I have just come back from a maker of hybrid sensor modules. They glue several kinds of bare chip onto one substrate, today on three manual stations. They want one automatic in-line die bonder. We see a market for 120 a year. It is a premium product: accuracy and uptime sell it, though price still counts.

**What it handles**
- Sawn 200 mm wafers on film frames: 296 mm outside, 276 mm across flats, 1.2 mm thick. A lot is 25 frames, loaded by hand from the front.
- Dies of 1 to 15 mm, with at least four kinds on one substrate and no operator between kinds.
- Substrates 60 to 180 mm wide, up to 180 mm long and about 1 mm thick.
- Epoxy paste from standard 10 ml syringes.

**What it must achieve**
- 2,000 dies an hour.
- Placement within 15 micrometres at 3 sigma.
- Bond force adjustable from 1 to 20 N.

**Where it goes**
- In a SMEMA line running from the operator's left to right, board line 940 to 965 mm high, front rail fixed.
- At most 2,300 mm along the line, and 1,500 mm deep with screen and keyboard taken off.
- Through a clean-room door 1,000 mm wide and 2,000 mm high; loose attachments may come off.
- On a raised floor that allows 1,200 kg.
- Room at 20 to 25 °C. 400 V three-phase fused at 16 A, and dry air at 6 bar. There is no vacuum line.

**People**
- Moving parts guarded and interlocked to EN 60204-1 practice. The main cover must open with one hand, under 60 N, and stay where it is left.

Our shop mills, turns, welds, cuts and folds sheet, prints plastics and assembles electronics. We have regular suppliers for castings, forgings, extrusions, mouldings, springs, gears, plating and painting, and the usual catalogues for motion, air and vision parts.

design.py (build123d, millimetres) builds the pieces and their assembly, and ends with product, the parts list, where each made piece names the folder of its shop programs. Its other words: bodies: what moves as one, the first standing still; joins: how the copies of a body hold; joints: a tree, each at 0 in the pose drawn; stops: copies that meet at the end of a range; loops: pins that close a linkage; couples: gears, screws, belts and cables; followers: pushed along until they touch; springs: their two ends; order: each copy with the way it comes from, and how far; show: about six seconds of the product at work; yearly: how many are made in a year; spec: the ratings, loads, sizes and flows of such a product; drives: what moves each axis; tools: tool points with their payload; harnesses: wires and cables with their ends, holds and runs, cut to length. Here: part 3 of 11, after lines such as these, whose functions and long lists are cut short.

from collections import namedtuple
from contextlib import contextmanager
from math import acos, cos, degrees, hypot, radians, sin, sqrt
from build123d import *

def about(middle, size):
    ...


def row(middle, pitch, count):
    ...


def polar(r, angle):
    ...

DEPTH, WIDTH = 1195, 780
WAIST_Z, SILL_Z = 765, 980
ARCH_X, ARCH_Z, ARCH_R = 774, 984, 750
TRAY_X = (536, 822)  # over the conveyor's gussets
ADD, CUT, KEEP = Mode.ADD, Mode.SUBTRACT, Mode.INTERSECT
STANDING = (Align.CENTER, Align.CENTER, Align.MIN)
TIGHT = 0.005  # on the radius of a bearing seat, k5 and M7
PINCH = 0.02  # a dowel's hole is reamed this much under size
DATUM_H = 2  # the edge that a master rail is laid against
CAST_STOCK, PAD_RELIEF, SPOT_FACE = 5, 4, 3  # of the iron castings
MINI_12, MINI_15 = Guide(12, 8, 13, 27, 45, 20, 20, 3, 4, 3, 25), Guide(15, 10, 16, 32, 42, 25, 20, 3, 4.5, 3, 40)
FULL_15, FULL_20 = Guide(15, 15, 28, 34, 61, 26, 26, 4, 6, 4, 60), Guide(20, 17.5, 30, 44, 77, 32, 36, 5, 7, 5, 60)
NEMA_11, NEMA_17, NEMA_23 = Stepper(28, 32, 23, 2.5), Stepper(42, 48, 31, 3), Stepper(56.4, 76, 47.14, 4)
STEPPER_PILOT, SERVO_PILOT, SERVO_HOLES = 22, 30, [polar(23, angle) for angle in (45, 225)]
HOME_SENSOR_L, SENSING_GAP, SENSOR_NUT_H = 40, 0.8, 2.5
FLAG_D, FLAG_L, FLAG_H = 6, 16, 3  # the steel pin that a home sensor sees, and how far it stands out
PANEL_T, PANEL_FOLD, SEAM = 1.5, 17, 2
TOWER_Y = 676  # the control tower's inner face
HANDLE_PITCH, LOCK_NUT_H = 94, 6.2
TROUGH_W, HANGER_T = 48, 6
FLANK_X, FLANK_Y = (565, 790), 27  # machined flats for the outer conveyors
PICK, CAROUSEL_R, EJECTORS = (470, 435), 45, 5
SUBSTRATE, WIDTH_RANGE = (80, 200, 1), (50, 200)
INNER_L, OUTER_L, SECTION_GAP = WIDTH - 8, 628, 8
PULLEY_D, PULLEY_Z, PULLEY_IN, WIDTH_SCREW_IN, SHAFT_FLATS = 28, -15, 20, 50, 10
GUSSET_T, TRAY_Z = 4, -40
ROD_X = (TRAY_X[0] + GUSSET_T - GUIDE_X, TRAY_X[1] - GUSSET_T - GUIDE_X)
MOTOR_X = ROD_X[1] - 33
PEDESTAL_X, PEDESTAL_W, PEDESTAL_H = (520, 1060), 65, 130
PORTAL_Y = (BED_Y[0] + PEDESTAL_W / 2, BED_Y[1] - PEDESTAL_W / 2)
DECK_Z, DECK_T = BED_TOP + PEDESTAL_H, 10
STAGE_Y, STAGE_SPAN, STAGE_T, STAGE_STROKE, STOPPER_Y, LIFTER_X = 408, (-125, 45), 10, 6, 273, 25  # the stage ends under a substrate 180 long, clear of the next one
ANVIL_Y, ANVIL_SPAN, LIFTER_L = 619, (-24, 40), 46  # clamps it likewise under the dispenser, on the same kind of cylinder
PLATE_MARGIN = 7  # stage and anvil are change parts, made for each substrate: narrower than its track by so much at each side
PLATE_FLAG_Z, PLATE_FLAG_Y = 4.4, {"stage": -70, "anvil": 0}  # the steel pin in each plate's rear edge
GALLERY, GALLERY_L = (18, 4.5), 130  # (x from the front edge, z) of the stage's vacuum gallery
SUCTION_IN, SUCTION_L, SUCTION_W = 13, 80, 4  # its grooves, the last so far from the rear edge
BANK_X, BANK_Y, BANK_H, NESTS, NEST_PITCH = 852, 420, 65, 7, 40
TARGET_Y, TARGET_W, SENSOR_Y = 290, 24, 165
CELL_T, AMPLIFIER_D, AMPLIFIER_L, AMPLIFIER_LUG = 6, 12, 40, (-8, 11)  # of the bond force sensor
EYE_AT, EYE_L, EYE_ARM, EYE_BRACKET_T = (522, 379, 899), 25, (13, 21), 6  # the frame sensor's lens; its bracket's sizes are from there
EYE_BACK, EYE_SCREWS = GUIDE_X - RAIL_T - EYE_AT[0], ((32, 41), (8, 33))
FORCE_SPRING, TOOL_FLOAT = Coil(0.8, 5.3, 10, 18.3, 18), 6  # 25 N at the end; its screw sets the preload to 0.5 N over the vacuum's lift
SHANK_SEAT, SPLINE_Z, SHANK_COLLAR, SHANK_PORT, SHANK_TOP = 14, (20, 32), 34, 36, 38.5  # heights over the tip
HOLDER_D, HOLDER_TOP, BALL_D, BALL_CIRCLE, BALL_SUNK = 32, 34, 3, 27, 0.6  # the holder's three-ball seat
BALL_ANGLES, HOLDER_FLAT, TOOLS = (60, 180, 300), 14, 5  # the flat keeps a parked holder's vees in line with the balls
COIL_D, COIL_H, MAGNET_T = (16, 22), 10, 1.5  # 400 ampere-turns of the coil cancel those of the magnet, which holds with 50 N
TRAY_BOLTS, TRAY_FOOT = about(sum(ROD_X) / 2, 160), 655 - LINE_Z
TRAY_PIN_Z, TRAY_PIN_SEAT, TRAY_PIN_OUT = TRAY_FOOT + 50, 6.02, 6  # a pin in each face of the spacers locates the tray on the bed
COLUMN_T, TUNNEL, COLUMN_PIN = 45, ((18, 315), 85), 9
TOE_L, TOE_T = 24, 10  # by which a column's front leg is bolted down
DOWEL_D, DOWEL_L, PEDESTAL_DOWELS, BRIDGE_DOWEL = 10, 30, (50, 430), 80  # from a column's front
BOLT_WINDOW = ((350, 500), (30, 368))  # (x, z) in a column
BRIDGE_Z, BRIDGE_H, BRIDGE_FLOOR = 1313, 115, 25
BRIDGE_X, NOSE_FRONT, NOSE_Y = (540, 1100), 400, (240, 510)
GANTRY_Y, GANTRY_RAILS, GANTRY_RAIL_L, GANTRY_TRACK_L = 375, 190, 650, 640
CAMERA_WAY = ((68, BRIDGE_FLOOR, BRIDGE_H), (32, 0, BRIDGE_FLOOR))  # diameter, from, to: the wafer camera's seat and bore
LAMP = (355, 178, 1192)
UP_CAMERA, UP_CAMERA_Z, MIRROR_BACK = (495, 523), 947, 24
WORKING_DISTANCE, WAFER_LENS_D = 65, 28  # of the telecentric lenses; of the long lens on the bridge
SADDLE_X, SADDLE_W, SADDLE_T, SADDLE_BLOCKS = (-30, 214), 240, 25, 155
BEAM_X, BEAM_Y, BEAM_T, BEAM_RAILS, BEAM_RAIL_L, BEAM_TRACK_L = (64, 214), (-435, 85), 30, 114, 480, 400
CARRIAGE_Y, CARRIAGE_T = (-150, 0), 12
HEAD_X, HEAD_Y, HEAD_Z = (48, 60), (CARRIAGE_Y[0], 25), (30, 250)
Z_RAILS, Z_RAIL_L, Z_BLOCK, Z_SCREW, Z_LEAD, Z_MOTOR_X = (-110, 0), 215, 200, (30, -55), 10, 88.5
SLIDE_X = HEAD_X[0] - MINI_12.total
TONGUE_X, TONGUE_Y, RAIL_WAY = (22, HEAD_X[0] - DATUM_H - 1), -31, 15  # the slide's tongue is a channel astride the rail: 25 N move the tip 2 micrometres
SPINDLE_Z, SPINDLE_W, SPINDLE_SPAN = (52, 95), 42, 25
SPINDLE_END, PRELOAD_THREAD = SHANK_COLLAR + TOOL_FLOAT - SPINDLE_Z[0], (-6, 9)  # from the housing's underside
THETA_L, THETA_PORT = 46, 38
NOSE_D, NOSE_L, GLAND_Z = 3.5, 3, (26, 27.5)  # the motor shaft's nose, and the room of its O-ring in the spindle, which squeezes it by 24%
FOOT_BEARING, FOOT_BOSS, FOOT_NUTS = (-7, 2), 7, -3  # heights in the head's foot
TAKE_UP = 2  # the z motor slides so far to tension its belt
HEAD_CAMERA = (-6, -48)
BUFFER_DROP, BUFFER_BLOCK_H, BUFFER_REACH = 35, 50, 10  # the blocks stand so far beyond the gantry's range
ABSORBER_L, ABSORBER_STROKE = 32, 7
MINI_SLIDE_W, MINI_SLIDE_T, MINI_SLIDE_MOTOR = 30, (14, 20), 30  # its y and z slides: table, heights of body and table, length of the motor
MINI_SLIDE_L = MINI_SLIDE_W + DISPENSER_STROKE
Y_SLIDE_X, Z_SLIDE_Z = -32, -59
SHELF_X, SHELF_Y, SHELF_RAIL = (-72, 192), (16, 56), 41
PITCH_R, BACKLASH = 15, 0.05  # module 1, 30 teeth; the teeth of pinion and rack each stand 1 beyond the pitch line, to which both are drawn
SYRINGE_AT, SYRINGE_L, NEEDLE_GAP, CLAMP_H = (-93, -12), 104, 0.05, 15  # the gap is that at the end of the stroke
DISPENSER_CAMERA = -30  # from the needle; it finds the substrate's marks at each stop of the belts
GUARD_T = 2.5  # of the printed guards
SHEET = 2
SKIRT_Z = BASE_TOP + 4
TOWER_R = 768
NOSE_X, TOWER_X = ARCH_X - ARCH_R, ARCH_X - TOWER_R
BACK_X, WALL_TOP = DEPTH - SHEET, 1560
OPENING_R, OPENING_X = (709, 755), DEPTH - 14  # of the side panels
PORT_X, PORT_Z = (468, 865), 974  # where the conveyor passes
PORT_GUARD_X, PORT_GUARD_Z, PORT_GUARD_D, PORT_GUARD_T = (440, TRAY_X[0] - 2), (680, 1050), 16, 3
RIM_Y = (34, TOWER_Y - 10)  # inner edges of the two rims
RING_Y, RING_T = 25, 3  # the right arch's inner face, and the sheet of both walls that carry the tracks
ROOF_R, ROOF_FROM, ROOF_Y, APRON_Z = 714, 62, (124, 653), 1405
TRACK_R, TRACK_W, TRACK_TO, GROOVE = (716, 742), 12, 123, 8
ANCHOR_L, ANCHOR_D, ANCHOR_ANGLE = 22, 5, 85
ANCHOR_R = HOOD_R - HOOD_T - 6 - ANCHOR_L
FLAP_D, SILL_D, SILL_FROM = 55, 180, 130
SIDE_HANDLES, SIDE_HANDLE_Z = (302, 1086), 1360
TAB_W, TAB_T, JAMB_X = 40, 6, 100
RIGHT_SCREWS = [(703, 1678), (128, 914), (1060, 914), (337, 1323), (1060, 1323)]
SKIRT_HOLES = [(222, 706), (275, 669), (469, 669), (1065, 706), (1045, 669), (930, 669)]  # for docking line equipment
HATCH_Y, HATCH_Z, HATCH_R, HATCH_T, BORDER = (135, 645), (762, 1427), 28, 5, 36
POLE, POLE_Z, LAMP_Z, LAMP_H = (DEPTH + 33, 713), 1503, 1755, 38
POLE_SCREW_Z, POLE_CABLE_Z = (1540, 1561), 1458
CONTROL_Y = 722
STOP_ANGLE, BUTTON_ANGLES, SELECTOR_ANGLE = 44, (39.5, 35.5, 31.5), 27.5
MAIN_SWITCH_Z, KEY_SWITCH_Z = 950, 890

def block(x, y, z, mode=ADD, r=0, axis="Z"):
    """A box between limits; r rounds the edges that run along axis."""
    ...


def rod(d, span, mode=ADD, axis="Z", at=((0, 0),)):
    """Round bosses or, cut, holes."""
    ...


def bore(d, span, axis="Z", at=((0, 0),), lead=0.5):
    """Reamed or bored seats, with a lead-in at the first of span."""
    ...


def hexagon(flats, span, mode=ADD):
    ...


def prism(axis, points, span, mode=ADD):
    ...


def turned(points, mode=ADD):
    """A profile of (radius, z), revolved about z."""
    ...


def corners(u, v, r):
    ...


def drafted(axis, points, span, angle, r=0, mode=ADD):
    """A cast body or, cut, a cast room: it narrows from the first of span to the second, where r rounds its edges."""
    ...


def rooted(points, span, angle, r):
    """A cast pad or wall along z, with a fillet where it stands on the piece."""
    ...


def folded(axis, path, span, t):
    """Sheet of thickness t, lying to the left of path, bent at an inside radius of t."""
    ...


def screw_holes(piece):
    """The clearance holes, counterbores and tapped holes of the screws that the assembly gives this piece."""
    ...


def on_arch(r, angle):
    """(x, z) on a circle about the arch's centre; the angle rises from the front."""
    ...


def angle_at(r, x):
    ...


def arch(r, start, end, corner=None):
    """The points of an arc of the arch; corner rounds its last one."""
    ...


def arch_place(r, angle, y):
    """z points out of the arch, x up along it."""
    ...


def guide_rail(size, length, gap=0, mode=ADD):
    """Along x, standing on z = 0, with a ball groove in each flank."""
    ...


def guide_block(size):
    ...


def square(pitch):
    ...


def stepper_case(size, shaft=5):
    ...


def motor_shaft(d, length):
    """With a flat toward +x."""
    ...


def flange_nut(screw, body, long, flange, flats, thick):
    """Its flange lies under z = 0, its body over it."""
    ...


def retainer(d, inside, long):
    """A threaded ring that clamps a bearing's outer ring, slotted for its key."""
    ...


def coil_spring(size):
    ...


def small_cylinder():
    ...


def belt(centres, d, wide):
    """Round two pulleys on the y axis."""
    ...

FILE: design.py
def make_belt_pulley():
    with BuildPart() as part:
        turned([(0, -7), (7.5 + TIGHT, -7, -0.4), (7.5 + TIGHT, -2), (8.7, -2), (8.7, 0.3), (PULLEY_D / 2, 0.3), (PULLEY_D / 2, 5), (PULLEY_D / 2 + 0.7, 5), (PULLEY_D / 2 + 0.7, 6), (0, 6)])
        hexagon(SHAFT_FLATS + 0.1, (-7, 6), CUT)
    return part.part


def make_belt_shaft():
    with BuildPart() as part:
        hexagon(SHAFT_FLATS, (-10, MOTOR_X - 7))
        bore(5.02, (MOTOR_X - 7, MOTOR_X - 22), lead=0.3)
        screw_holes("Belt shaft")
    return part.part


def make_inner_belt():
    with BuildPart() as part:
        belt(INNER_L - 2 * PULLEY_IN, PULLEY_D, 4)
    return part.part


def make_outer_belt():
    with BuildPart() as part:
        belt(OUTER_L - 2 * PULLEY_IN, PULLEY_D, 4)
    return part.part


def make_motor_box():
    """Holds a section's belt motor and width motor side by side."""
    with BuildPart() as part:
        pitch = WIDTH_SCREW_IN - PULLEY_IN
        block((-3, ROD_X[1] - MOTOR_X), about(0, 70), (TRAY_Z, 13))
        block((0, 40), about(0, pitch + 31), about(PULLEY_Z, 31), CUT, r=6.5, axis="X")
        rod(STEPPER_PILOT + 0.1, (-3, 0), CUT, "X", [(y, PULLEY_Z) for y in about(0, pitch)])
        for y in about(0, 54):
            block((-1.5, ROD_X[1] - MOTOR_X - 1.5), about(y, 2), (12, 13), CUT, r=0.9)  # the seams of its lid
        screw_holes("Motor box")
    return part.part


def make_width_motor_case():
    with BuildPart() as part:
        stepper_case(NEMA_11)
        screw_holes("Width motor case")
    return part.part


def make_width_screw():
    with BuildPart() as part:
        rod(5, (-10, MOTOR_X - WIDTH_RANGE[0]))
    return part.part


def make_width_nut():
    with BuildPart() as part:
        flange_nut(5, 10, 10, 22, 12, 3.5)
        screw_holes("Width nut")
    return part.part


def make_sensor_nut():
    with BuildPart() as part:
        hexagon(7, (0, SENSOR_NUT_H))
        rod(5, (0, SENSOR_NUT_H), CUT)
    return part.part


def make_home_sensor():
    """Its origin is on the sensing face."""
    with BuildPart() as part:
        turned([(0, 0), (2.5, 0, -0.4), (2.5, -HOME_SENSOR_L), (0, -HOME_SENSOR_L)])
    return part.part


def make_substrate_sensor():
    with BuildPart() as part:
        block((0, 20), about(0, 24), about(0, 14), r=2)
        block((11, 17), about(0, 8), (6.5, 7), CUT)
        screw_holes("Substrate sensor")
    return part.part


def make_stage_cylinder():
    with BuildPart() as part:
        block(about(0, 36), about(0, LIFTER_L), (0, 18), r=3)
        rod(8.05, (4, 18), CUT, at=[(0, y) for y in row(0, 16, 3)])
        screw_holes("Stage cylinder")
    return part.part


def make_stage_cylinder_table():
    with BuildPart() as part:
        block(about(0, 36), about(0, LIFTER_L), (18, 26), r=3)
        rod(8, (4, 18), at=[(0, y) for y in row(0, 16, 3)])
        screw_holes("Stage cylinder table")
    return part.part


def bond_stage(track):
    """The vacuum plate for a track of that width: one gallery feeds a ladder of suction grooves."""
    front, rear = about(0, track - 2 * PLATE_MARGIN)
    middle, end = sum(STAGE_SPAN) / 2, STAGE_SPAN[1]
    block((front, rear), STAGE_SPAN, (0, STAGE_T), r=2)
    first, last, floor = front + GALLERY[0], rear - SUCTION_IN, (STAGE_T - 1, STAGE_T)
    for y in about(middle, 96):
        block((front, rear), about(y, 3), floor, CUT)
    for x in (first, last) if last - first > 2 * SUCTION_W else (first,):
        block(about(x, SUCTION_W), about(middle, SUCTION_L + SUCTION_W), floor, CUT, r=1.8)
    for y in row(middle, SUCTION_L / 2, 3):
        block((first - SUCTION_W / 2, last + SUCTION_W / 2), about(y, SUCTION_W), floor, CUT, r=1.8)
    rod(4, (end - GALLERY_L, end), CUT, "Y", [(first, GALLERY[1])])
    rod(1.5, (GALLERY[1], STAGE_T), CUT, at=[(first, y) for y in row(middle, 20, 5)])
    bore(FLAG_D - PINCH, (rear, rear - FLAG_L - 1), "X", [(PLATE_FLAG_Y["stage"], PLATE_FLAG_Z)], lead=0.3)


def dispensing_anvil(track):
    """Backs the substrate under the needle, and presses its top against the guide strips, from which the needle's gap is set."""
    block(about(0, track - 2 * PLATE_MARGIN), ANVIL_SPAN, (0, STAGE_T), r=2)
    block(about(0, track), (LIFTER_L / 2, ANVIL_SPAN[1]), (0, 3), CUT)  # clears the guide rod
    bore(FLAG_D - PINCH, (track / 2 - PLATE_MARGIN, track / 2 - PLATE_MARGIN - FLAG_L - 1), "X", [(PLATE_FLAG_Y["anvil"], PLATE_FLAG_Z)], lead=0.3)


def make_bond_stage():
    with BuildPart() as part:
        bond_stage(SUBSTRATE[0])
        screw_holes("Bond stage")
    return part.part


def make_dispensing_anvil():
    with BuildPart() as part:
        dispensing_anvil(SUBSTRATE[0])
        screw_holes("Dispensing anvil")
    return part.part


def make_stopper_cylinder():
    with BuildPart() as part:
        small_cylinder()
        screw_holes("Stopper cylinder")
    return part.part


def make_stopper_rod():
    with BuildPart() as part:
        rod(4, (-20, 10))
    return part.part


def make_substrate():
    with BuildPart() as part:
        block(about(0, SUBSTRATE[0] - 0.4), (0, SUBSTRATE[1]), (0, SUBSTRATE[2]))
    return part.part


def make_tool_bank():
    with BuildPart() as part:
        block(about(0, 34), about(0, NESTS * NEST_PITCH), (0, BANK_H))
        bore(18.2, (BANK_H, BANK_H - 33), at=[(0, y) for y in row(0, NEST_PITCH, NESTS)])
        block((HOLDER_FLAT + 0.1, 17), about(0, NESTS * NEST_PITCH), (BANK_H, BANK_H + 3))  # the holders' flats lie against this ledge
        screw_holes("Tool bank")
    return part.part


def make_tool_holder():
    """Its origin is the tool's tip. Three vees seat on the magnet body's balls; a ball spline guides the shank, and the narrow gap in the nose seals it."""
    with BuildPart() as part:
        top, apex = HOLDER_TOP - 0.1, HOLDER_TOP + BALL_SUNK - BALL_D / sqrt(2)
        turned([(0, 11.5), (4, 11.5, -0.3), (4, 17), (9, 17, -1), (9, 29), (HOLDER_D / 2, 29, -0.3), (HOLDER_D / 2, top, -0.3), (0, top)])
        bore(8 - 2 * TIGHT, (top, SPLINE_Z[0] - 1), lead=0.3)
        rod(5, (SHANK_SEAT, top), CUT)
        rod(3, (0, top), CUT)
        block((HOLDER_FLAT, HOLDER_D), about(0, HOLDER_D), (0, top), CUT)
        with BuildPart(mode=Mode.PRIVATE) as vee:
            turned([(0, 0), (2, 2), (0, 2)])
            prism("X", [(0, 0), (2, 2), (-2, 2)], (0, 6))
        with Locations(*(Rot(0, 0, angle) * Pos(BALL_CIRCLE / 2 - 2, 0, apex) for angle in BALL_ANGLES)):
            add(vee.part, mode=CUT)
    return part.part

def make_tool_shank():
    """The hollow shaft of a ball spline, which is preloaded and has no play. Its shoulder rests in the holder, and its collar bears the spring."""
    with BuildPart() as part:
        under = SHANK_COLLAR - 1
        turned([(0.8, 2), (1.48, 2, -0.3), (1.48, SHANK_SEAT), (2, SHANK_SEAT), (2, under), (3.6, under), (3.6, SHANK_COLLAR), (1.75, SHANK_COLLAR),
                (1.75, SHANK_PORT - 1), (1.5, SHANK_PORT - 1), (1.5, SHANK_TOP, -0.1), (0, SHANK_TOP), (0, SHANK_PORT + 1), (0.8, SHANK_PORT + 1)])
        rod(1.2, about(0, 4), CUT, "X", [(0, SHANK_PORT)])  # vacuum passes under the plugged end, whose lapped face the touchdown sensor measures
    return part.part


def make_tool_tip():
    with BuildPart() as part:
        turned([(0.4, 0), (1.5, 0), (2.5, 2), (2.5, 5), (1.35, 5), (1.35, 2), (0.4, 2)])  # stretched by a tenth on the shank
    return part.part


def make_vacuum_generator():
    with BuildPart() as part:
        block(about(0, 58), about(0, 18), (0, 6))
        block(about(0, 38), about(0, 18), (6, 72), r=2)
        screw_holes("Vacuum generator")
    return part.part


def make_target_holder():
    with BuildPart() as part:
        prism("Y", [(0, -30), (0, 0), (-26, 0), (-26, -8), (-6, -8, 4.5), (-6, -30)], about(0, TARGET_W))
        screw_holes("Target holder")
    return part.part


def make_load_cell():
    """The tool presses on it through the calibration glass when the bond force is set."""
    with BuildPart() as part:
        block(about(0, TARGET_W), about(0, TARGET_W), (0, CELL_T), r=2)
        rod(4, (-6, 0))
    return part.part


def make_force_amplifier():
    """Lies in the load cell's cable, along y; its lug bears on the rail."""
    with BuildPart() as part:
        back = AMPLIFIER_D / 2 + 1
        rod(AMPLIFIER_D, about(0, AMPLIFIER_L - 10), axis="Y")
        chamfer(part.edges().filter_by(GeomType.CIRCLE), 1)
        rod(7, about(0, AMPLIFIER_L), axis="Y")
        block((back - 3, back), about(AMPLIFIER_LUG[0], 8), (-4, AMPLIFIER_LUG[1] + 4), r=2, axis="X")
        screw_holes("Force amplifier")
    return part.part


def make_frame_sensor_bracket():
    """Its arm reaches from the fixed rail past the deck's edge."""
    with BuildPart() as part:
        right, left, face = -7, 41, EYE_BACK - EYE_BRACKET_T
        prism("X", [(right, EYE_ARM[0]), (left, EYE_ARM[0]), (left, 48), (25, 48), (25, 38), (right, 38)], (face, EYE_BACK))
        prism("Z", [(-6, right, 4), (EYE_BACK, right), (EYE_BACK, left), (face, left), (face, -right, 8.5), (-6, -right, 4)], EYE_ARM)
        screw_holes("Frame sensor bracket")
    return part.part


def make_frame_sensor():
    """Looks down on the film frame as the table passes under it. Its origin is on the lens."""
    with BuildPart() as part:
        turned([(0, 0), (2.5, 0, -0.4), (2.5, EYE_L), (0, EYE_L)])
    return part.part


def make_calibration_glass():
    with BuildPart() as part:
        block(about(0, 16), about(0, 20), (0, 2))
    return part.part


def make_gusset():
    """y runs outward from the machine's side."""
    with BuildPart() as part:
        end = SECTION_GAP / 2 + OUTER_L
        prism("X", [(2, TRAY_FOOT), (32, TRAY_FOOT, 15), (175, -135, 160), (500, -80, 300), (end, -47, 12), (end, 14, 3), (2, 14)], about(0, GUSSET_T))
        screw_holes("Gusset")
    return part.part


def make_tray_end_plate():
    with BuildPart() as part:
        block(about(0, ROD_X[1] - ROD_X[0]), (2, 8), (TRAY_FOOT, TRAY_Z - 2))
        rod(TRAY_PIN_SEAT, (2, 8), CUT, "Y", [(x - sum(ROD_X) / 2, TRAY_PIN_Z) for x in TRAY_BOLTS])
        screw_holes("Tray end plate")
    return part.part


def make_tray_floor():
    with BuildPart() as part:
        block(ROD_X, (2, 610), about(0, 2))
        rod(24, about(0, 2), CUT, at=[(184, 550)])
        screw_holes("Tray floor")
    return part.part


def make_tray_spacer():
    with BuildPart() as part:
        block(about(0, 40), about(0, FLANK_Y + 2), (0, 100))
        rod(6 - PINCH, about(0, FLANK_Y + 2), CUT, "Y", [(0, TRAY_PIN_Z - TRAY_FOOT)])
        screw_holes("Tray spacer")
    return part.part


def make_tray_cover():
    with BuildPart() as part:
        folded("Y", [(GUSSET_T, 26), (-24, 26), (-24, -58), (0, -58)], about(0, OUTER_L - 4), 2)
        screw_holes("Tray cover")
    return part.part


# ---- Portal, cameras, gantry, bond head and dispenser ----

def timing_pulley(bore):
    """Twenty teeth of 3 mm pitch, drawn at their tips."""
    turned([(bore / 2, 0), (11, 0), (11, 1), (9.2, 1), (9.2, 7.5), (11, 7.5), (11, 8.5), (9, 8.5), (9, 14), (bore / 2, 14)])


def portal_column():
    """The conveyor passes through its tunnel."""
    (front, rear), clear = TUNNEL
    long, high = PEDESTAL_X[1] - PEDESTAL_X[0], BRIDGE_Z - DECK_Z
    prism("Y", [(0, TOE_T, 3), (-TOE_L, TOE_T), (-TOE_L, 0), (front, 0), (front, clear, 8), (rear, clear, 8), (rear, 0), (long, 0), (long, high), (0, high)], about(0, COLUMN_T))
    block(BOLT_WINDOW[0], about(0, COLUMN_T), BOLT_WINDOW[1], CUT, r=12, axis="Y")
    block((60, 280), about(0, COLUMN_T), (240, high - 45), CUT, r=12, axis="Y")
    bore(6.02, (0, 12), at=[(COLUMN_PIN, 0)], lead=0.3)
    bore(DOWEL_D - PINCH, (high, high - DOWEL_L / 2 - 2), at=[(BRIDGE_DOWEL, 0)])


def make_right_column():
    with BuildPart() as part:
        portal_column()
        screw_holes("Right column")
    return part.part


def make_left_column():
    with BuildPart() as part:
        portal_column()
        screw_holes("Left column")
    return part.part


def make_column_cover():
    with BuildPart() as part:
        block((0, 350), (0, 1.5), (0, 310), r=3, axis="Y")
        screw_holes("Column cover")
    return part.part


def bridge_casting():
    """As it leaves the sand, parted at its underside: a ribbed box with a flange over each column."""
    with BuildPart() as part:
        (x0, x1), floor, front = BRIDGE_X, BRIDGE_FLOOR + SPOT_FACE, NOSE_FRONT - CAST_STOCK
        y0, y1 = NOSE_Y[0] - CAST_STOCK, NOSE_Y[1] + CAST_STOCK
        drafted("Z", corners(BRIDGE_X, (PORTAL_Y[0] - COLUMN_T / 2 - 3, PORTAL_Y[1] + COLUMN_T / 2 + 3), 10), (PAD_RELIEF, floor), 1)
        drafted("Z", [*corners(BRIDGE_X, (85, WIDTH - 85), 15), (x0, y1, 25), (front, y1, 8), (front, y0, 8), (x0, y0, 25)], (PAD_RELIEF, BRIDGE_H), 1)
        middle = (NOSE_Y[0] + 15, NOSE_Y[1] - 15)
        rooms = [(x, y) for x in ((x0 + 15, 812), (828, x1 - 15)) for y in ((100, NOSE_Y[0]), middle, (NOSE_Y[1], WIDTH - 100))]
        for x, y in (*rooms, ((NOSE_FRONT + 15, x0), middle)):
            drafted("Z", corners(x, y, 20), (BRIDGE_H, floor), 2, 8, CUT)
        for x, y in (((front + 3, x1 - 3), about(GANTRY_Y, GANTRY_RAILS + 48)), *(((x0 + 4, x1 - 4), about(y, COLUMN_T)) for y in PORTAL_Y)):
            rooted(corners(x, y, 8), (PAD_RELIEF, -CAST_STOCK - DATUM_H), 5, 2.5)
    return part.part


def bridge_faces():
    """(the way it looks, x, y, z) of the stock that is milled off each machined face."""
    x, master = (NOSE_FRONT - 20, BRIDGE_X[1] + 10), GANTRY_Y - (GANTRY_RAILS + FULL_20.wide) / 2
    return [("-Z", x, (0, WIDTH), (-20, -DATUM_H)), ("-Z", x, (0, NOSE_Y[0]), (-20, 0)), ("-Z", x, (master, WIDTH), (-20, 0)),
            ("-X", (x[0], NOSE_FRONT), (0, WIDTH), (-20, BRIDGE_H + 20)), ("-Y", (x[0], NOSE_FRONT + 70), (NOSE_Y[0] - 20, NOSE_Y[0]), (-20, BRIDGE_H + 20))]


def make_bridge():
    """Its nose carries the rails out over the wafer."""
    with BuildPart() as part:
        add(bridge_casting())
        for _, *stock in bridge_faces():
            block(*stock, CUT)
        for d, *span in CAMERA_WAY:
            rod(d, span, CUT, at=[PICK])
        bore(DOWEL_D + 0.02, (0, DOWEL_L / 2 + 2), at=[(PEDESTAL_X[0] + BRIDGE_DOWEL, y) for y in PORTAL_Y])
        screw_holes("Bridge")
    return part.part


def make_wafer_camera_mount():
    with BuildPart() as part:
        turned([(0, 0), (32, 0, -0.5), (32, 6, -0.5), (19, 6), (19, 24, -0.5), (0, 24)])
        bore(WAFER_LENS_D + 0.05, (24, 0))
        screw_holes("Wafer camera mount")
    return part.part


def make_camera_arm():
    """Holds the upward camera lying along y."""
    with BuildPart() as part:
        block(about(0, 50), (0, 198), about(0, 42))
        block((-17, 25), (12, 150), about(0, 31), CUT, r=7, axis="X")
        bore(16.05, (0, 12), "Y")
        screw_holes("Camera arm")
    return part.part


def make_mirror_block():
    """The mirror's face lies on the slant, which passes through the crossing of the two light ways."""
    with BuildPart() as part:
        prism("X", [(MIRROR_BACK, -22), (MIRROR_BACK, 15), (-14, 15), (-14, 14), (22, -22)], about(0, 44))
        rod(14, (-22, 15), CUT)
        rod(14, (-22, MIRROR_BACK), CUT, "Y")
        screw_holes("Mirror block")
    return part.part


def make_mirror():
    with BuildPart() as part:
        block(about(0, 24), about(0, 36), (0, 2))
    return part.part


def make_upward_ring_light():
    with BuildPart() as part:
        turned([(8, 0), (23, 0), (23, 12), (16, 12), (8, 4)])
    return part.part


def make_lens_ring_light():
    with BuildPart() as part:
        turned([(8.1, 5), (18, 5), (18, -7), (14, -7), (6, -1), (6, 3), (7, 3), (7, 0), (8.1, 0)])  # its shoulder tightens on the lens
    return part.part


def make_cable_tray():
    with BuildPart() as part:
        folded("Y", [(-50, 0), (0, 0), (0, 62)], (0, 147), 1.5)
        folded("X", [(0, 0), (150, 0), (150, 40)], (-50, -3), 1.5)
        screw_holes("Cable tray")
    return part.part


def make_reader_post():
    with BuildPart() as part:
        block(about(0, 30), about(0, 32), (-86, 0))
        screw_holes("Reader post")
    return part.part


def make_reader_plate():
    with BuildPart() as part:
        block(about(0, 50), about(0, 58), (-8, 0), r=2)
        screw_holes("Reader plate")
    return part.part


def make_code_reader():
    with BuildPart() as part:
        block(about(0, 46), about(0, 54), (-40, 0), r=3)
        block(about(0, 14), about(0, 36), (-40, -39), CUT)
        screw_holes("Code reader")
    return part.part


def make_work_lamp():
    with BuildPart() as part:
        turned([(0, 3), (34, 3), (34, 0), (38, 0), (38, 12), (35, 12), (35, 50), (37, 50), (37, 55), (14, 63), (14, 100), (0, 100)])
        with Locations((0, 0, 12)):
            with PolarLocations(35.5, 36):
                Box(4, 3, 38, align=STANDING)
        reach, side = NOSE_FRONT + 40 - LAMP[0], NOSE_Y[0] - LAMP[1]
        with BuildLine() as path:
            FilletPolyline((0, 0, 100), (0, 0, 165), (reach, 0, 165), (reach, side - 5, 165), radius=20)
        with BuildSketch(Plane.XY.offset(100)) as section:
            Circle(8)
        sweep(section.sketch, path.line)
        block(about(reach, 48), (side - 5, side), about(165, 48), r=5, axis="Y")
        screw_holes("Work lamp")
    return part.part


def make_gantry_rail():
    with BuildPart() as part:
        guide_rail(FULL_20, GANTRY_RAIL_L)
        screw_holes("Gantry rail")
    return part.part


def make_gantry_block():
    with BuildPart() as part:
        guide_block(FULL_20)
        screw_holes("Gantry block")
    return part.part


def make_gantry_magnet_track():
    with BuildPart() as part:
        block(about(0, GANTRY_TRACK_L), about(0, 70), (0, 10))
        screw_holes("Gantry magnet track")
    return part.part


def make_gantry_motor_coil():
    with BuildPart() as part:
        block(about(0, 180), about(0, 60), (11, FULL_20.total))
        screw_holes("Gantry motor coil")
    return part.part


def make_beam_rail():
    with BuildPart() as part:
        guide_rail(FULL_15, BEAM_RAIL_L)
        screw_holes("Beam rail")
    return part.part


def make_beam_block():
    with BuildPart() as part:
        guide_block(FULL_15)
        screw_holes("Beam block")
    return part.part


def make_beam_magnet_track():
    with BuildPart() as part:
        block(about(0, BEAM_TRACK_L), about(0, 54), (0, 8))
        screw_holes("Beam magnet track")
    return part.part


def make_beam_motor_coil():
    with BuildPart() as part:
        block(about(0, 100), about(0, 50), (9, FULL_15.total))
        screw_holes("Beam motor coil")
    return part.part


def make_gantry_scale():
    with BuildPart() as part:
        block(about(0, 440), about(0, 8), (0, 0.4))
    return part.part


def make_gantry_read_head():
    with BuildPart() as part:
        block(about(0, 50), about(0, 14), (0, 4))
        block(about(0, 34), about(0, 14), (4, FULL_20.total - 1.2))
        screw_holes("Gantry read head")
    return part.part


def make_beam_read_head():
    with BuildPart() as part:
        block(about(0, 50), about(0, 14), (0, 4))
        block(about(0, 34), about(0, 14), (4, FULL_15.total + 22))
        screw_holes("Beam read head")
    return part.part


def make_buffer_block():
    with BuildPart() as part:
        block((0, 20), about(0, 66), (-BUFFER_BLOCK_H, 0))
        screw_holes("Buffer block")
    return part.part


def make_shock_absorber():
    """With its lock nut, which bears on the back of the block."""
    with BuildPart() as part:
        tip, back = -20 - ABSORBER_STROKE, ABSORBER_L - 20
        turned([(0, tip), (5, tip, 1), (5, -20), (10, -20, -1), (10, back, -1), (0, back)])
        hexagon(24, (0, 6))
    return part.part


def make_saddle():
    with BuildPart() as part:
        block(SADDLE_X, about(0, SADDLE_W), (-SADDLE_T, 0), r=10)
        block((SADDLE_X[0] - 20, SADDLE_X[0] + 14), (-SADDLE_W / 2 + 55, 0), (-SADDLE_T, 0), CUT, r=10)
        screw_holes("Saddle")
    return part.part


def make_beam():
    with BuildPart() as part:
        block(about(0, BEAM_X[1] - BEAM_X[0]), about(0, BEAM_Y[1] - BEAM_Y[0]), (0, BEAM_T))
        block(((BEAM_X[0] - BEAM_X[1]) / 2, -(BEAM_RAILS + FULL_15.wide) / 2), about(0, BEAM_Y[1] - BEAM_Y[0]), (-DATUM_H, 0))
        for y in about(0, 400):
            block(about(0, 90), about(y - 12 * (y > 0), 40), (14, BEAM_T), CUT, r=9)
        screw_holes("Beam")
    return part.part


def make_trough_hanger():
    with BuildPart() as part:
        prism("Y", [(0, 0, 3), (0, 26, 3), (105, 26, 3), (125, -35, 3), (125, -71, 3), (65, -71, 3), (58, 0, 5)], (-HANGER_T, 0))
        screw_holes("Trough hanger")
    return part.part


def make_chain_trough():
    """A channel whose floor and both walls are welded to the hanger."""
    with BuildPart() as part:
        folded("Y", [(0, 26), (0, 0), (TROUGH_W, 0), (TROUGH_W, 26)], (0, 205), SHEET)
        block((0, TROUGH_W), (149, 205), (0, 5), CUT)  # the chain's upper strand bears itself from here on
        block((TROUGH_W - SHEET, TROUGH_W), (170, 190), (26, 88))  # takes a cable tie
        screw_holes("Chain trough")
    return part.part


def make_head_carriage():
    with BuildPart() as part:
        block((HEAD_X[1], BEAM_X[1] + 18), CARRIAGE_Y, (-CARRIAGE_T, 0))
        screw_holes("Head carriage")
    return part.part


def make_head_rib():
    with BuildPart() as part:
        prism("Y", [(0, 0), (110, 0), (110, -16), (16, -120), (0, -120)], about(0, 10))
        screw_holes("Head rib")
    return part.part


def make_head_plate():
    with BuildPart() as part:
        high = (0, HEAD_Z[1] - HEAD_Z[0])
        block((0, HEAD_X[1] - HEAD_X[0]), HEAD_Y, high)
        block((-DATUM_H, 0), (Z_RAILS[1] + MINI_12.wide / 2, HEAD_Y[1]), high)
        screw_holes("Head plate")
    return part.part


def make_head_rail():
    with BuildPart() as part:
        guide_rail(MINI_12, Z_RAIL_L)
        screw_holes("Head rail")
    return part.part


def make_head_foot():
    """Carries the z screw's fixed bearing, on the origin, and its motor, which is screwed through slots into captive nuts."""
    with BuildPart() as part:
        block((-14, Z_MOTOR_X - Z_SCREW[0] + 24), about(0, 44), (-10, FOOT_BOSS), r=4)
        block((14, Z_MOTOR_X), about(0, 44), (0, FOOT_BOSS), CUT)
        rod(20, (FOOT_BEARING[1] - 3, FOOT_BOSS), CUT)
        rod(17 - 2 * TIGHT, FOOT_BEARING, CUT)
        rod(15, (-10, 0), CUT)
        centres = Z_MOTOR_X - Z_SCREW[0]
        block(about(centres, SERVO_PILOT + 0.2 + TAKE_UP), about(0, SERVO_PILOT + 0.2), (-10, 0), CUT, r=SERVO_PILOT / 2)
        for x, y in SERVO_HOLES:
            block(about(centres + x, 4.5 + TAKE_UP), about(y, 4.5), (-10, 0), CUT, r=2.2)
            block(about(centres + x, 9.5 + TAKE_UP), about(y, 7.2), (-10, FOOT_NUTS), CUT, r=2.7)
        screw_holes("Head foot")
    return part.part


def make_foot_retainer():
    with BuildPart() as part:
        retainer(20, 14, FOOT_BOSS - FOOT_BEARING[1])
    return part.part


def make_head_screw():
    with BuildPart() as part:
        rod(8, (FOOT_BEARING[1], HEAD_Z[1] - HEAD_Z[0]))
        rod(6, (-25, FOOT_BEARING[1]))
        block((2.5, 4), about(0, 6), (-25, -11), CUT)
    return part.part


def make_head_screw_nut():
    with BuildPart() as part:
        hexagon(10, (0, 3))
        rod(6, (0, 3), CUT)
    return part.part


def make_motor_nut():
    with BuildPart() as part:
        hexagon(7, (0, 3.2))
        rod(4, (0, 3.2), CUT)
    return part.part


def make_belt_guard():
    """A cup under the head's foot, round both pulleys."""
    with BuildPart() as part:
        centres = Z_MOTOR_X - Z_SCREW[0]
        block(about(10, 10), about(0, 44), (-3, 0), r=3)
        for wall, mode in ((GUARD_T, ADD), (0, CUT)):
            block(about(centres / 2, centres + 25 + 2 * wall), about(0, 25 + 2 * wall), (-16 - wall, 0), mode, r=11.5 + wall)
        screw_holes("Belt guard")
    return part.part


def make_head_nut():
    with BuildPart() as part:
        flange_nut(8, 16, 22, 29, 18, 5)
        screw_holes("Head nut")
    return part.part


def make_screw_pulley():
    with BuildPart() as part:
        timing_pulley(6.02)
        screw_holes("Screw pulley")
    return part.part


def make_motor_pulley():
    with BuildPart() as part:
        timing_pulley(8.02)
        screw_holes("Motor pulley")
    return part.part


def make_head_belt():
    with BuildPart() as part:
        belt(Z_MOTOR_X - Z_SCREW[0], 18.4, 6)
    return part.part


def make_head_slide():
    with BuildPart() as part:
        (low, high), near, far = about(Z_BLOCK, 50), TONGUE_Y, SPINDLE_W / 2
        prism("X", [(Z_RAILS[0] - 15, low), (near, low, 7), (near, SPINDLE_Z[0]), (far, SPINDLE_Z[0]), (far, high), (Z_RAILS[0] - 15, high)], (SLIDE_X - 18, SLIDE_X))
        block((SLIDE_X - 18, TONGUE_X[0]), (near, far), (SPINDLE_Z[0], SPINDLE_Z[1] + THETA_L + 4), CUT)
        for rib in ((near, -RAIL_WAY / 2), (RAIL_WAY / 2, far)):
            block((SLIDE_X, TONGUE_X[1]), rib, (SPINDLE_Z[0], low))
        block((SLIDE_X, SLIDE_X + 8), about(Z_SCREW[1], 32), (low, high))
        bore(16.1, (high, low), at=[Z_SCREW])
        screw_holes("Head slide")
    return part.part


def make_spindle_housing():
    """Both flanged bearings sit in one bore."""
    with BuildPart() as part:
        high = SPINDLE_Z[1] - SPINDLE_Z[0]
        block((-SPINDLE_W / 2, TONGUE_X[0]), about(0, SPINDLE_W), (0, high))
        for span in ((0, 1), (SPINDLE_SPAN - 1, high)):
            rod(22, span, CUT)
        bore(19 - 2 * TIGHT, (1, high), lead=0.3)
        rod(5, (-SPINDLE_W / 2, 0), CUT, "X", [(0, 33)])  # for the set screw's key
        screw_holes("Spindle housing")
    return part.part


def make_spindle_bearing_outer():
    with BuildPart() as part:
        turned([(6.5, 0), (10.5, 0), (10.5, 1), (9.5, 1), (9.5, 5), (6.5, 5)])
    return part.part


def make_spindle():
    """The magnet body screws on its lower end, which houses the force spring and its screw, and stops the shank; a nut preloads the bearings."""
    with BuildPart() as part:
        seat = 5 + TIGHT
        turned([(1.25, SPINDLE_END), (5, SPINDLE_END, -0.5), (5, -4), (4.4, -4), (4.4, -2), (6.25, -2), (6.25, 0), (seat, 0), (seat, SPINDLE_SPAN - 1), (4.4, SPINDLE_SPAN - 1),
                (4.4, SPINDLE_SPAN + 0.5), (5, SPINDLE_SPAN + 0.5), (5, 30, -0.5), (4.4, 30), (4.4, 38, -0.3), (1.25, 38)])
        bore(5.02, (38, GLAND_Z[0]), lead=0.3)
        rod(NOSE_D + 0.1, (GLAND_Z[0] - NOSE_L, GLAND_Z[0]), CUT)
        rod(6.2, (SPINDLE_END, PRELOAD_THREAD[0]), CUT)
        rod(6, PRELOAD_THREAD, CUT)
        screw_holes("Spindle")
    return part.part


def make_preload_screw():
    """Vacuum and the touchdown sensor's sleeve pass through its socket; the key reaches it through the spring."""
    with BuildPart() as part:
        rod(6, (0, 5))
        hexagon(3, (0, 5), CUT)
    return part.part


def make_spindle_nut():
    with BuildPart() as part:
        rod(12.6, (0, 0.5))
        hexagon(14, (0.5, 4.5))
        rod(10, (0, 4.5), CUT)
    return part.part


def make_magnet_body():
    """Back and core of a pot magnet round the vacuum way. Magnet and pole ring are its wall, so that the coil's whole flux passes through the magnet."""
    with BuildPart() as part:
        core = COIL_D[0] / 2 - 0.05
        turned([(3.75, 0), (core, 0), (core, COIL_H), (HOLDER_D / 2, COIL_H), (HOLDER_D / 2, 16, -0.5), (5, 16), (5, 4), (3.75, 4)])
        turned([(4.7, 0), (6.6, 0), (6.6, 1.2), (4.7, 1.2)], CUT)  # the O-ring is stretched by 4% onto the inner wall
        rod(2.5, (COIL_H, 16), CUT, at=[(9.5, 0)])  # for the coil's leads to the slip ring
    return part.part


def make_pole_ring():
    """The pot magnet's outer pole, which carries the three balls."""
    with BuildPart() as part:
        inside, high = COIL_D[1] / 2 + 0.05, COIL_H - MAGNET_T
        turned([(inside, 0), (HOLDER_D / 2, 0, -0.3), (HOLDER_D / 2, high), (inside, high)])
        rod(BALL_D + 0.05, (0, BALL_SUNK + BALL_D / 2), CUT, at=[polar(BALL_CIRCLE / 2, angle) for angle in BALL_ANGLES])
    return part.part


def make_seat_ball():
    with BuildPart() as part:
        Sphere(BALL_D / 2)
    return part.part


def make_brush_block():
    with BuildPart() as part:
        block((-6, 0), about(0, 24), (-13, 11), r=2, axis="X")
        for z in about(-8, 4):
            block((0, 2), about(0, 12), about(z, 0.5))
        screw_holes("Brush block")
    return part.part


def make_touchdown_sensor():
    """Its sleeve reaches down the hollow spindle and looks at the shank's end."""
    with BuildPart() as part:
        hexagon(5.5, (0, 3))
        rod(3, (-4, 10))
        rod(1.2, (SHANK_TOP + TOOL_FLOAT + 1 - SPINDLE_Z[1] - THETA_L, 0))
    return part.part


def make_holder_seal():
    with BuildPart() as part:
        Torus(5.25, 0.75)
    return part.part


def make_force_spring():
    with BuildPart() as part:
        coil_spring(FORCE_SPRING)
    return part.part


def make_theta_motor_case():
    with BuildPart() as part:
        block(about(0, SPINDLE_W), about(0, SPINDLE_W), (-4, 0), r=3)
        turned([(1.25, -THETA_L), (17, -THETA_L), (17, -32), (20, -32), (20, -4), (1.25, -4)])
        rod(5.1, (-10, 0), CUT)
        rod(2, (0, 17), CUT, "X", [(0, -THETA_PORT)])
        screw_holes("Theta motor case")
    return part.part


def make_theta_motor_shaft():
    """Its flat ends above the round nose that carries the seal."""
    with BuildPart() as part:
        shoulder = SPINDLE_Z[1] - SPINDLE_Z[0] - GLAND_Z[1]
        motor_shaft(5, shoulder)
        turned([(0, shoulder), (NOSE_D / 2, shoulder), (NOSE_D / 2, shoulder + NOSE_L, -0.3), (0, shoulder + NOSE_L)])
        rod(2.2, (-10, shoulder + NOSE_L), CUT)
    return part.part


def make_shaft_seal():
    with BuildPart() as part:
        Torus(NOSE_D / 2 + 0.5, 0.5)
    return part.part


def make_camera_clamp():
    with BuildPart() as part:
        x, y = HEAD_CAMERA
        prism("Z", [(x - 14, -SPINDLE_W / 2), (x - 14, y - 14, 8), (x + 14, y - 14, 8), (x + 14, -27, 4.5), (22, -27), (22, -SPINDLE_W / 2)], about(0, 16))
        bore(16.05, (8, -8), at=[HEAD_CAMERA])
        screw_holes("Camera clamp")
    return part.part


def make_head_cover():
    with BuildPart() as part:
        folded("Z", [(HEAD_X[1], HEAD_Y[1] + 1), (-10, HEAD_Y[1] + 1), (-10, HEAD_Y[0] - 1), (HEAD_X[1], HEAD_Y[0] - 1)], (0, 58), 1)
        screw_holes("Head cover")
    return part.part


def make_vacuum_switch():
    with BuildPart() as part:
        block((-25, 0), about(0, 30), about(0, 34), r=3, axis="X")
        block((-25, -24.5), about(0, 24), (0, 12), CUT)
        for y in row(0, 8, 3):
            block((-26, -25), about(y, 6), (-9, -4), r=1.5, axis="X")
        screw_holes("Vacuum switch")
    return part.part


def make_puff_regulator():
    with BuildPart() as part:
        block((-35, 0), (-37, 0), about(0, 47), r=3)
        rod(14, (23.5, 50), at=[(-20, -27)])
        rod(9, (23.5, 44), at=[(-20, -10)])
        rod(10, (-35, -29), CUT, "X", [(-18, 4)])
        rod(4, (-35, -34), CUT, "X", [(y, 4) for y in (-27, -32)])  # its lamps
        screw_holes("Puff regulator")
    return part.part


def make_dispenser_shelf():
    with BuildPart() as part:
        block(SHELF_X, SHELF_Y, (-24, 0))
        block(SHELF_X, (SHELF_RAIL + MINI_12.wide / 2, SHELF_Y[1]), (0, DATUM_H))
        screw_holes("Dispenser shelf")
    return part.part


def make_dispenser_rail():
    with BuildPart() as part:
        guide_rail(MINI_12, SHELF_X[1] - SHELF_X[0])
        screw_holes("Dispenser rail")
    return part.part


def make_dispenser_rack():
    with BuildPart() as part:
        block(SHELF_X, (PITCH_R + BACKLASH, PITCH_R + 9), (0, 10))
        screw_holes("Dispenser rack")
    return part.part


def make_dispenser_pinion():
    with BuildPart() as part:
        turned([(3.19, 0.5), (PITCH_R, 0.5), (PITCH_R, 6), (10, 6), (10, 12.5), (3.19, 12.5)])
        screw_holes("Dispenser pinion")
    return part.part


def make_pinion_guard():
    """A cup under the carriage, open toward the rack."""
    with BuildPart() as part:
        mouth = PITCH_R - 2  # 1 clear of the rack's teeth
        prism("Z", [(-19, mouth), (-19, -19, 16), (19, -19, 16), (19, mouth)], (-2.5, MINI_12.total))
        block(about(0, 56), (3, mouth), (MINI_12.total - 3, MINI_12.total), r=3)
        inside = 19 - GUARD_T
        prism("Z", [(-inside, mouth), (-inside, -inside, 16 - GUARD_T), (inside, -inside, 16 - GUARD_T), (inside, mouth)], (GUARD_T - 2.5, MINI_12.total), CUT)
        screw_holes("Pinion guard")
    return part.part


def make_dispenser_carriage():
    with BuildPart() as part:
        block((Y_SLIDE_X - MINI_SLIDE_T[0], 48), (-32, SHELF_Y[1] - 1), (0, 8))
        rod(38.2, (0, 8), CUT)  # NEMA 23 pilot
        screw_holes("Dispenser carriage")
    return part.part


def make_dispenser_motor_case():
    with BuildPart() as part:
        block(about(0, NEMA_23.side), about(0, NEMA_23.side), (-NEMA_23.long, 0), r=4)
        for x, y, _ in square(NEMA_23.holes + 2):
            block(about(x, 12), about(y, 12), (-NEMA_23.long, -5), CUT, r=3)
        rod(38.1, (0, 1.6))
        rod(6.45, (-10, 1.6), CUT)
        screw_holes("Dispenser motor case")
    return part.part


def make_dispenser_motor_shaft():
    with BuildPart() as part:
        motor_shaft(6.35, 20.5)
    return part.part


def make_dispenser_hanger():
    with BuildPart() as part:
        block((-HANGER_T, 0), about(0, MINI_SLIDE_W), (Z_SLIDE_Z - MINI_SLIDE_L / 2, MINI_12.total + 8 + MINI_SLIDE_W))
        screw_holes("Dispenser hanger")
    return part.part


def make_electric_slide_body():
    """Guide and lead screw along z, with the motor at its end."""
    with BuildPart() as part:
        (body, table), end = MINI_SLIDE_T, MINI_SLIDE_L / 2 + 1
        block((-body, 0), about(0, MINI_SLIDE_W), (-MINI_SLIDE_L / 2, end))
        block((-body - 2.5, -body), about(0, 10), about(0, MINI_SLIDE_L))
        block((0.5 - table, 0), about(0, 20), (end, end + MINI_SLIDE_MOTOR), r=2)
        screw_holes("Electric slide body")
    return part.part


def make_electric_slide_table():
    with BuildPart() as part:
        body, table = MINI_SLIDE_T
        block((-table, -body - 0.05), about(0, MINI_SLIDE_W), about(0, MINI_SLIDE_W))
        block((-body - 2.55, -body), about(0, 10.1), about(0, MINI_SLIDE_W), CUT)
        screw_holes("Electric slide table")
    return part.part


def make_syringe_clamp():
    """The syringe's flange seats on its top, with the camera before it."""
    with BuildPart() as part:
        block((DISPENSER_CAMERA - 14, 15), about(0, 32), (-CLAMP_H, 0))
        block((11, 15), about(0, 32), (-41, 0))
        bore(19.1, (0, -CLAMP_H))
        bore(16.05, (0, -CLAMP_H), at=[(DISPENSER_CAMERA, 0)])
        screw_holes("Syringe clamp")
    return part.part


def make_syringe():
    with BuildPart() as part:
        turned([(0, 0), (0.4, 0), (0.4, 13), (3, 15), (3, 22), (5, 22), (9.5, 30), (9.5, SYRINGE_L), (13, SYRINGE_L), (13, 114), (3, 114), (3, 122), (0, 122)])
    return part.part


# ---- Housing. Its large sheets are drawn from the machine's datum ----

def side_frame(r, opening, front):
    """The arch-shaped frame round a side panel; front is its edge from the waist up."""
    prism("Y", [(DEPTH, SKIRT_Z), (0, SKIRT_Z), (0, WAIST_Z), *front, *arch(r, 0, angle_at(r, DEPTH), 12)], (0, SHEET))
    prism("Y", [(OPENING_X, WAIST_Z), (ARCH_X - opening, WAIST_Z), *arch(opening, 0, angle_at(opening, OPENING_X), 22)], (0, SHEET), CUT)
    block((TRAY_X[0] - 1, TRAY_X[1] + 1), (0, SHEET), (SKIRT_Z, WAIST_Z), CUT)
    rod(8, (0, SHEET), CUT, "Y", SKIRT_HOLES)


def side_panel(opening):
    r, x, z = opening - SEAM, OPENING_X - SEAM, WAIST_Z + 1
    port = [(PORT_X[1], z), (PORT_X[1], PORT_Z, 20), (PORT_X[0], PORT_Z, 20), (PORT_X[0], z)]
    prism("Y", [(x, z), *port, (ARCH_X - r, z), *arch(r, 0, angle_at(r, x), 20)], (0, SHEET))


def rolled(r, start, span, front=None, rear=None):
    """Sheet rolled to the arch as far as the rear wall, with straight legs down to the heights front and rear."""
    inner = r - SHEET
    if rear:
        outside = [*arch(r, start, angle_at(r, DEPTH), 12), (DEPTH, rear)]
        inside = [*arch(inner, start, angle_at(inner, BACK_X), 12 - SHEET), (BACK_X, rear)]
    else:
        outside, inside = (arch(radius, start, angle_at(r, BACK_X)) for radius in (r, inner))
    legs = [(ARCH_X - inner, front), (ARCH_X - r, front)] if front else []
    prism("Y", outside + inside[::-1] + legs, span)

def hood_way(span):
    """The notch in a rim's rear leg through which the pane slides in."""
    block((BACK_X - 4, DEPTH), span, (WALL_TOP, WALL_TOP + 32), CUT)


def hatch_outline(gap):
    (y0, y1), (z0, z1) = HATCH_Y, HATCH_Z
    return [(y0 - gap, z0 - gap), (y1 + gap, z0 - gap), (y1 + gap, z1 + gap, HATCH_R + gap), (y0 - gap, z1 + gap, HATCH_R + gap)]


def tab(length):
    """A lug behind the side frame, its tapped hole on the origin."""
    block((-15, length), (0, TAB_T), about(0, TAB_W), r=3, axis="Y")


def panel_switch():
    """The contact block, neck and bezel of a 22 mm panel switch."""
    rod(22, (-38, 0))
    turned([(0, 0), (15, 0), (15, 8), (13.5, 11), (0, 11)])


def make_right_side_frame():
    with BuildPart() as part:
        side_frame(ARCH_R, OPENING_R[0], [(FLAP_D + SEAM, WAIST_Z), (FLAP_D + SEAM, SILL_Z - 1.5, 6), (NOSE_X, SILL_Z - 1.5)])
    return part.part


def make_left_side_frame():
    with BuildPart() as part:
        side_frame(TOWER_R, OPENING_R[1], [(TOWER_X, WAIST_Z)])
    return part.part


def make_right_side_panel():
    with BuildPart() as part:
        side_panel(OPENING_R[0])
        screw_holes("Right side panel")
    return part.part


def make_left_side_panel():
    with BuildPart() as part:
        side_panel(OPENING_R[1])
        screw_holes("Left side panel")
    return part.part


def make_port_guard():
    """A channel welded on the side frame behind the port's open front part. It keeps fingers from the cassette lift and the wafer table."""
    with BuildPart() as part:
        front, rear = about(0, PORT_GUARD_X[1] - PORT_GUARD_X[0])
        folded("Z", [(rear, 0), (rear, PORT_GUARD_D), (front, PORT_GUARD_D), (front, 0)], PORT_GUARD_Z, PORT_GUARD_T)
    return part.part


def make_rear_tab():
    with BuildPart() as part:
        tab(130)
        rod(12, (0, TAB_T), CUT, "Y", [(SIDE_HANDLES[1] - RIGHT_SCREWS[4][0], SIDE_HANDLE_Z - HANDLE_PITCH / 2 - RIGHT_SCREWS[4][1])])  # clears a handle's nut
        screw_holes("Rear tab")
    return part.part


def make_long_tab():
    with BuildPart() as part:
        tab(192)
        screw_holes("Long tab")
    return part.part


def make_arch_rim():
    with BuildPart() as part:
        rolled(ARCH_R, 0, (0, RIM_Y[0] - SHEET), rear=WALL_TOP)
        hood_way((RING_Y - SHEET, RIM_Y[0]))
    return part.part


def make_arch_ring():
    with BuildPart() as part:
        outer, inner = ARCH_R - SHEET, ROOF_R - 14
        prism("Y", arch(outer, 0, angle_at(outer, BACK_X), 10) + arch(inner, angle_at(inner, BACK_X), 0), (0, RING_T))
        rod(24, (0, RING_T), axis="Y", at=[on_arch(ANCHOR_R, ANCHOR_ANGLE)])  # an ear for the hood's spring
        screw_holes("Arch ring")
    return part.part


def make_tower_rim():
    with BuildPart() as part:
        rolled(TOWER_R, 0, (0, WIDTH - SHEET - RIM_Y[1]), front=WAIST_Z, rear=WALL_TOP)
        hood_way((0, TOWER_Y - RIM_Y[1]))
        block((0, NOSE_X), (0, TOWER_Y - RIM_Y[1]), (WAIST_Z, SILL_Z + 1), CUT)
        with Locations(*(arch_place(TOWER_R, angle, CONTROL_Y - RIM_Y[1]) for angle in (STOP_ANGLE, *BUTTON_ANGLES, SELECTOR_ANGLE))):
            Cylinder(22.3 / 2, 10, mode=CUT)  # IEC 60947-5-1, 22 mm
        rod(22.3, (0, NOSE_X), CUT, "X", [(CONTROL_Y - RIM_Y[1], z) for z in (MAIN_SWITCH_Z, KEY_SWITCH_Z)])
        screw_holes("Tower rim")
    return part.part


def make_tower_wall():
    with BuildPart() as part:
        outer, inner, edge = TOWER_R - SHEET, ROOF_R - 24, 465
        prism("Y", [(85, WAIST_Z), (TOWER_X + SHEET, WAIST_Z), *arch(outer, 0, angle_at(outer, BACK_X), 10), *arch(inner, angle_at(inner, BACK_X), angle_at(inner, edge)), (edge, 945, 5), (85, 945, 10)], (0, RING_T))
        screw_holes("Tower wall")
    return part.part


def make_tower_lip():
    with BuildPart() as part:
        outer, inner = TOWER_R - SHEET, TRACK_R[1] + 1
        prism("Y", arch(outer, 0, angle_at(outer, BACK_X), 10) + arch(inner, angle_at(inner, BACK_X), 0), (0, SHEET))
    return part.part


def make_hinge_nut_plate():
    with BuildPart() as part:
        block((-5, 0), about(0, 24), about(0, 50))
        screw_holes("Hinge nut plate")
    return part.part


def make_pole_nut_plate():
    with BuildPart() as part:
        block((-8, 0), about(0, 24), about(0, 44))
        screw_holes("Pole nut plate")
    return part.part


def make_rear_wall():
    with BuildPart() as part:
        block((0, SHEET), (SHEET, WIDTH - SHEET), (SKIRT_Z, WALL_TOP))
        block((0, SHEET), ROOF_Y, (APRON_Z - 5, WALL_TOP), CUT)
        prism("X", hatch_outline(SEAM + 1), (0, SHEET), CUT)
        rod(11, (0, SHEET), CUT, "X", [(POLE[1], POLE_CABLE_Z)])
        screw_holes("Rear wall")
    return part.part


def make_roof():
    with BuildPart() as part:
        rolled(ROOF_R, ROOF_FROM, ROOF_Y, rear=APRON_Z)
        prism("X", hatch_outline(SEAM + 1), (BACK_X, DEPTH), CUT)
    return part.part
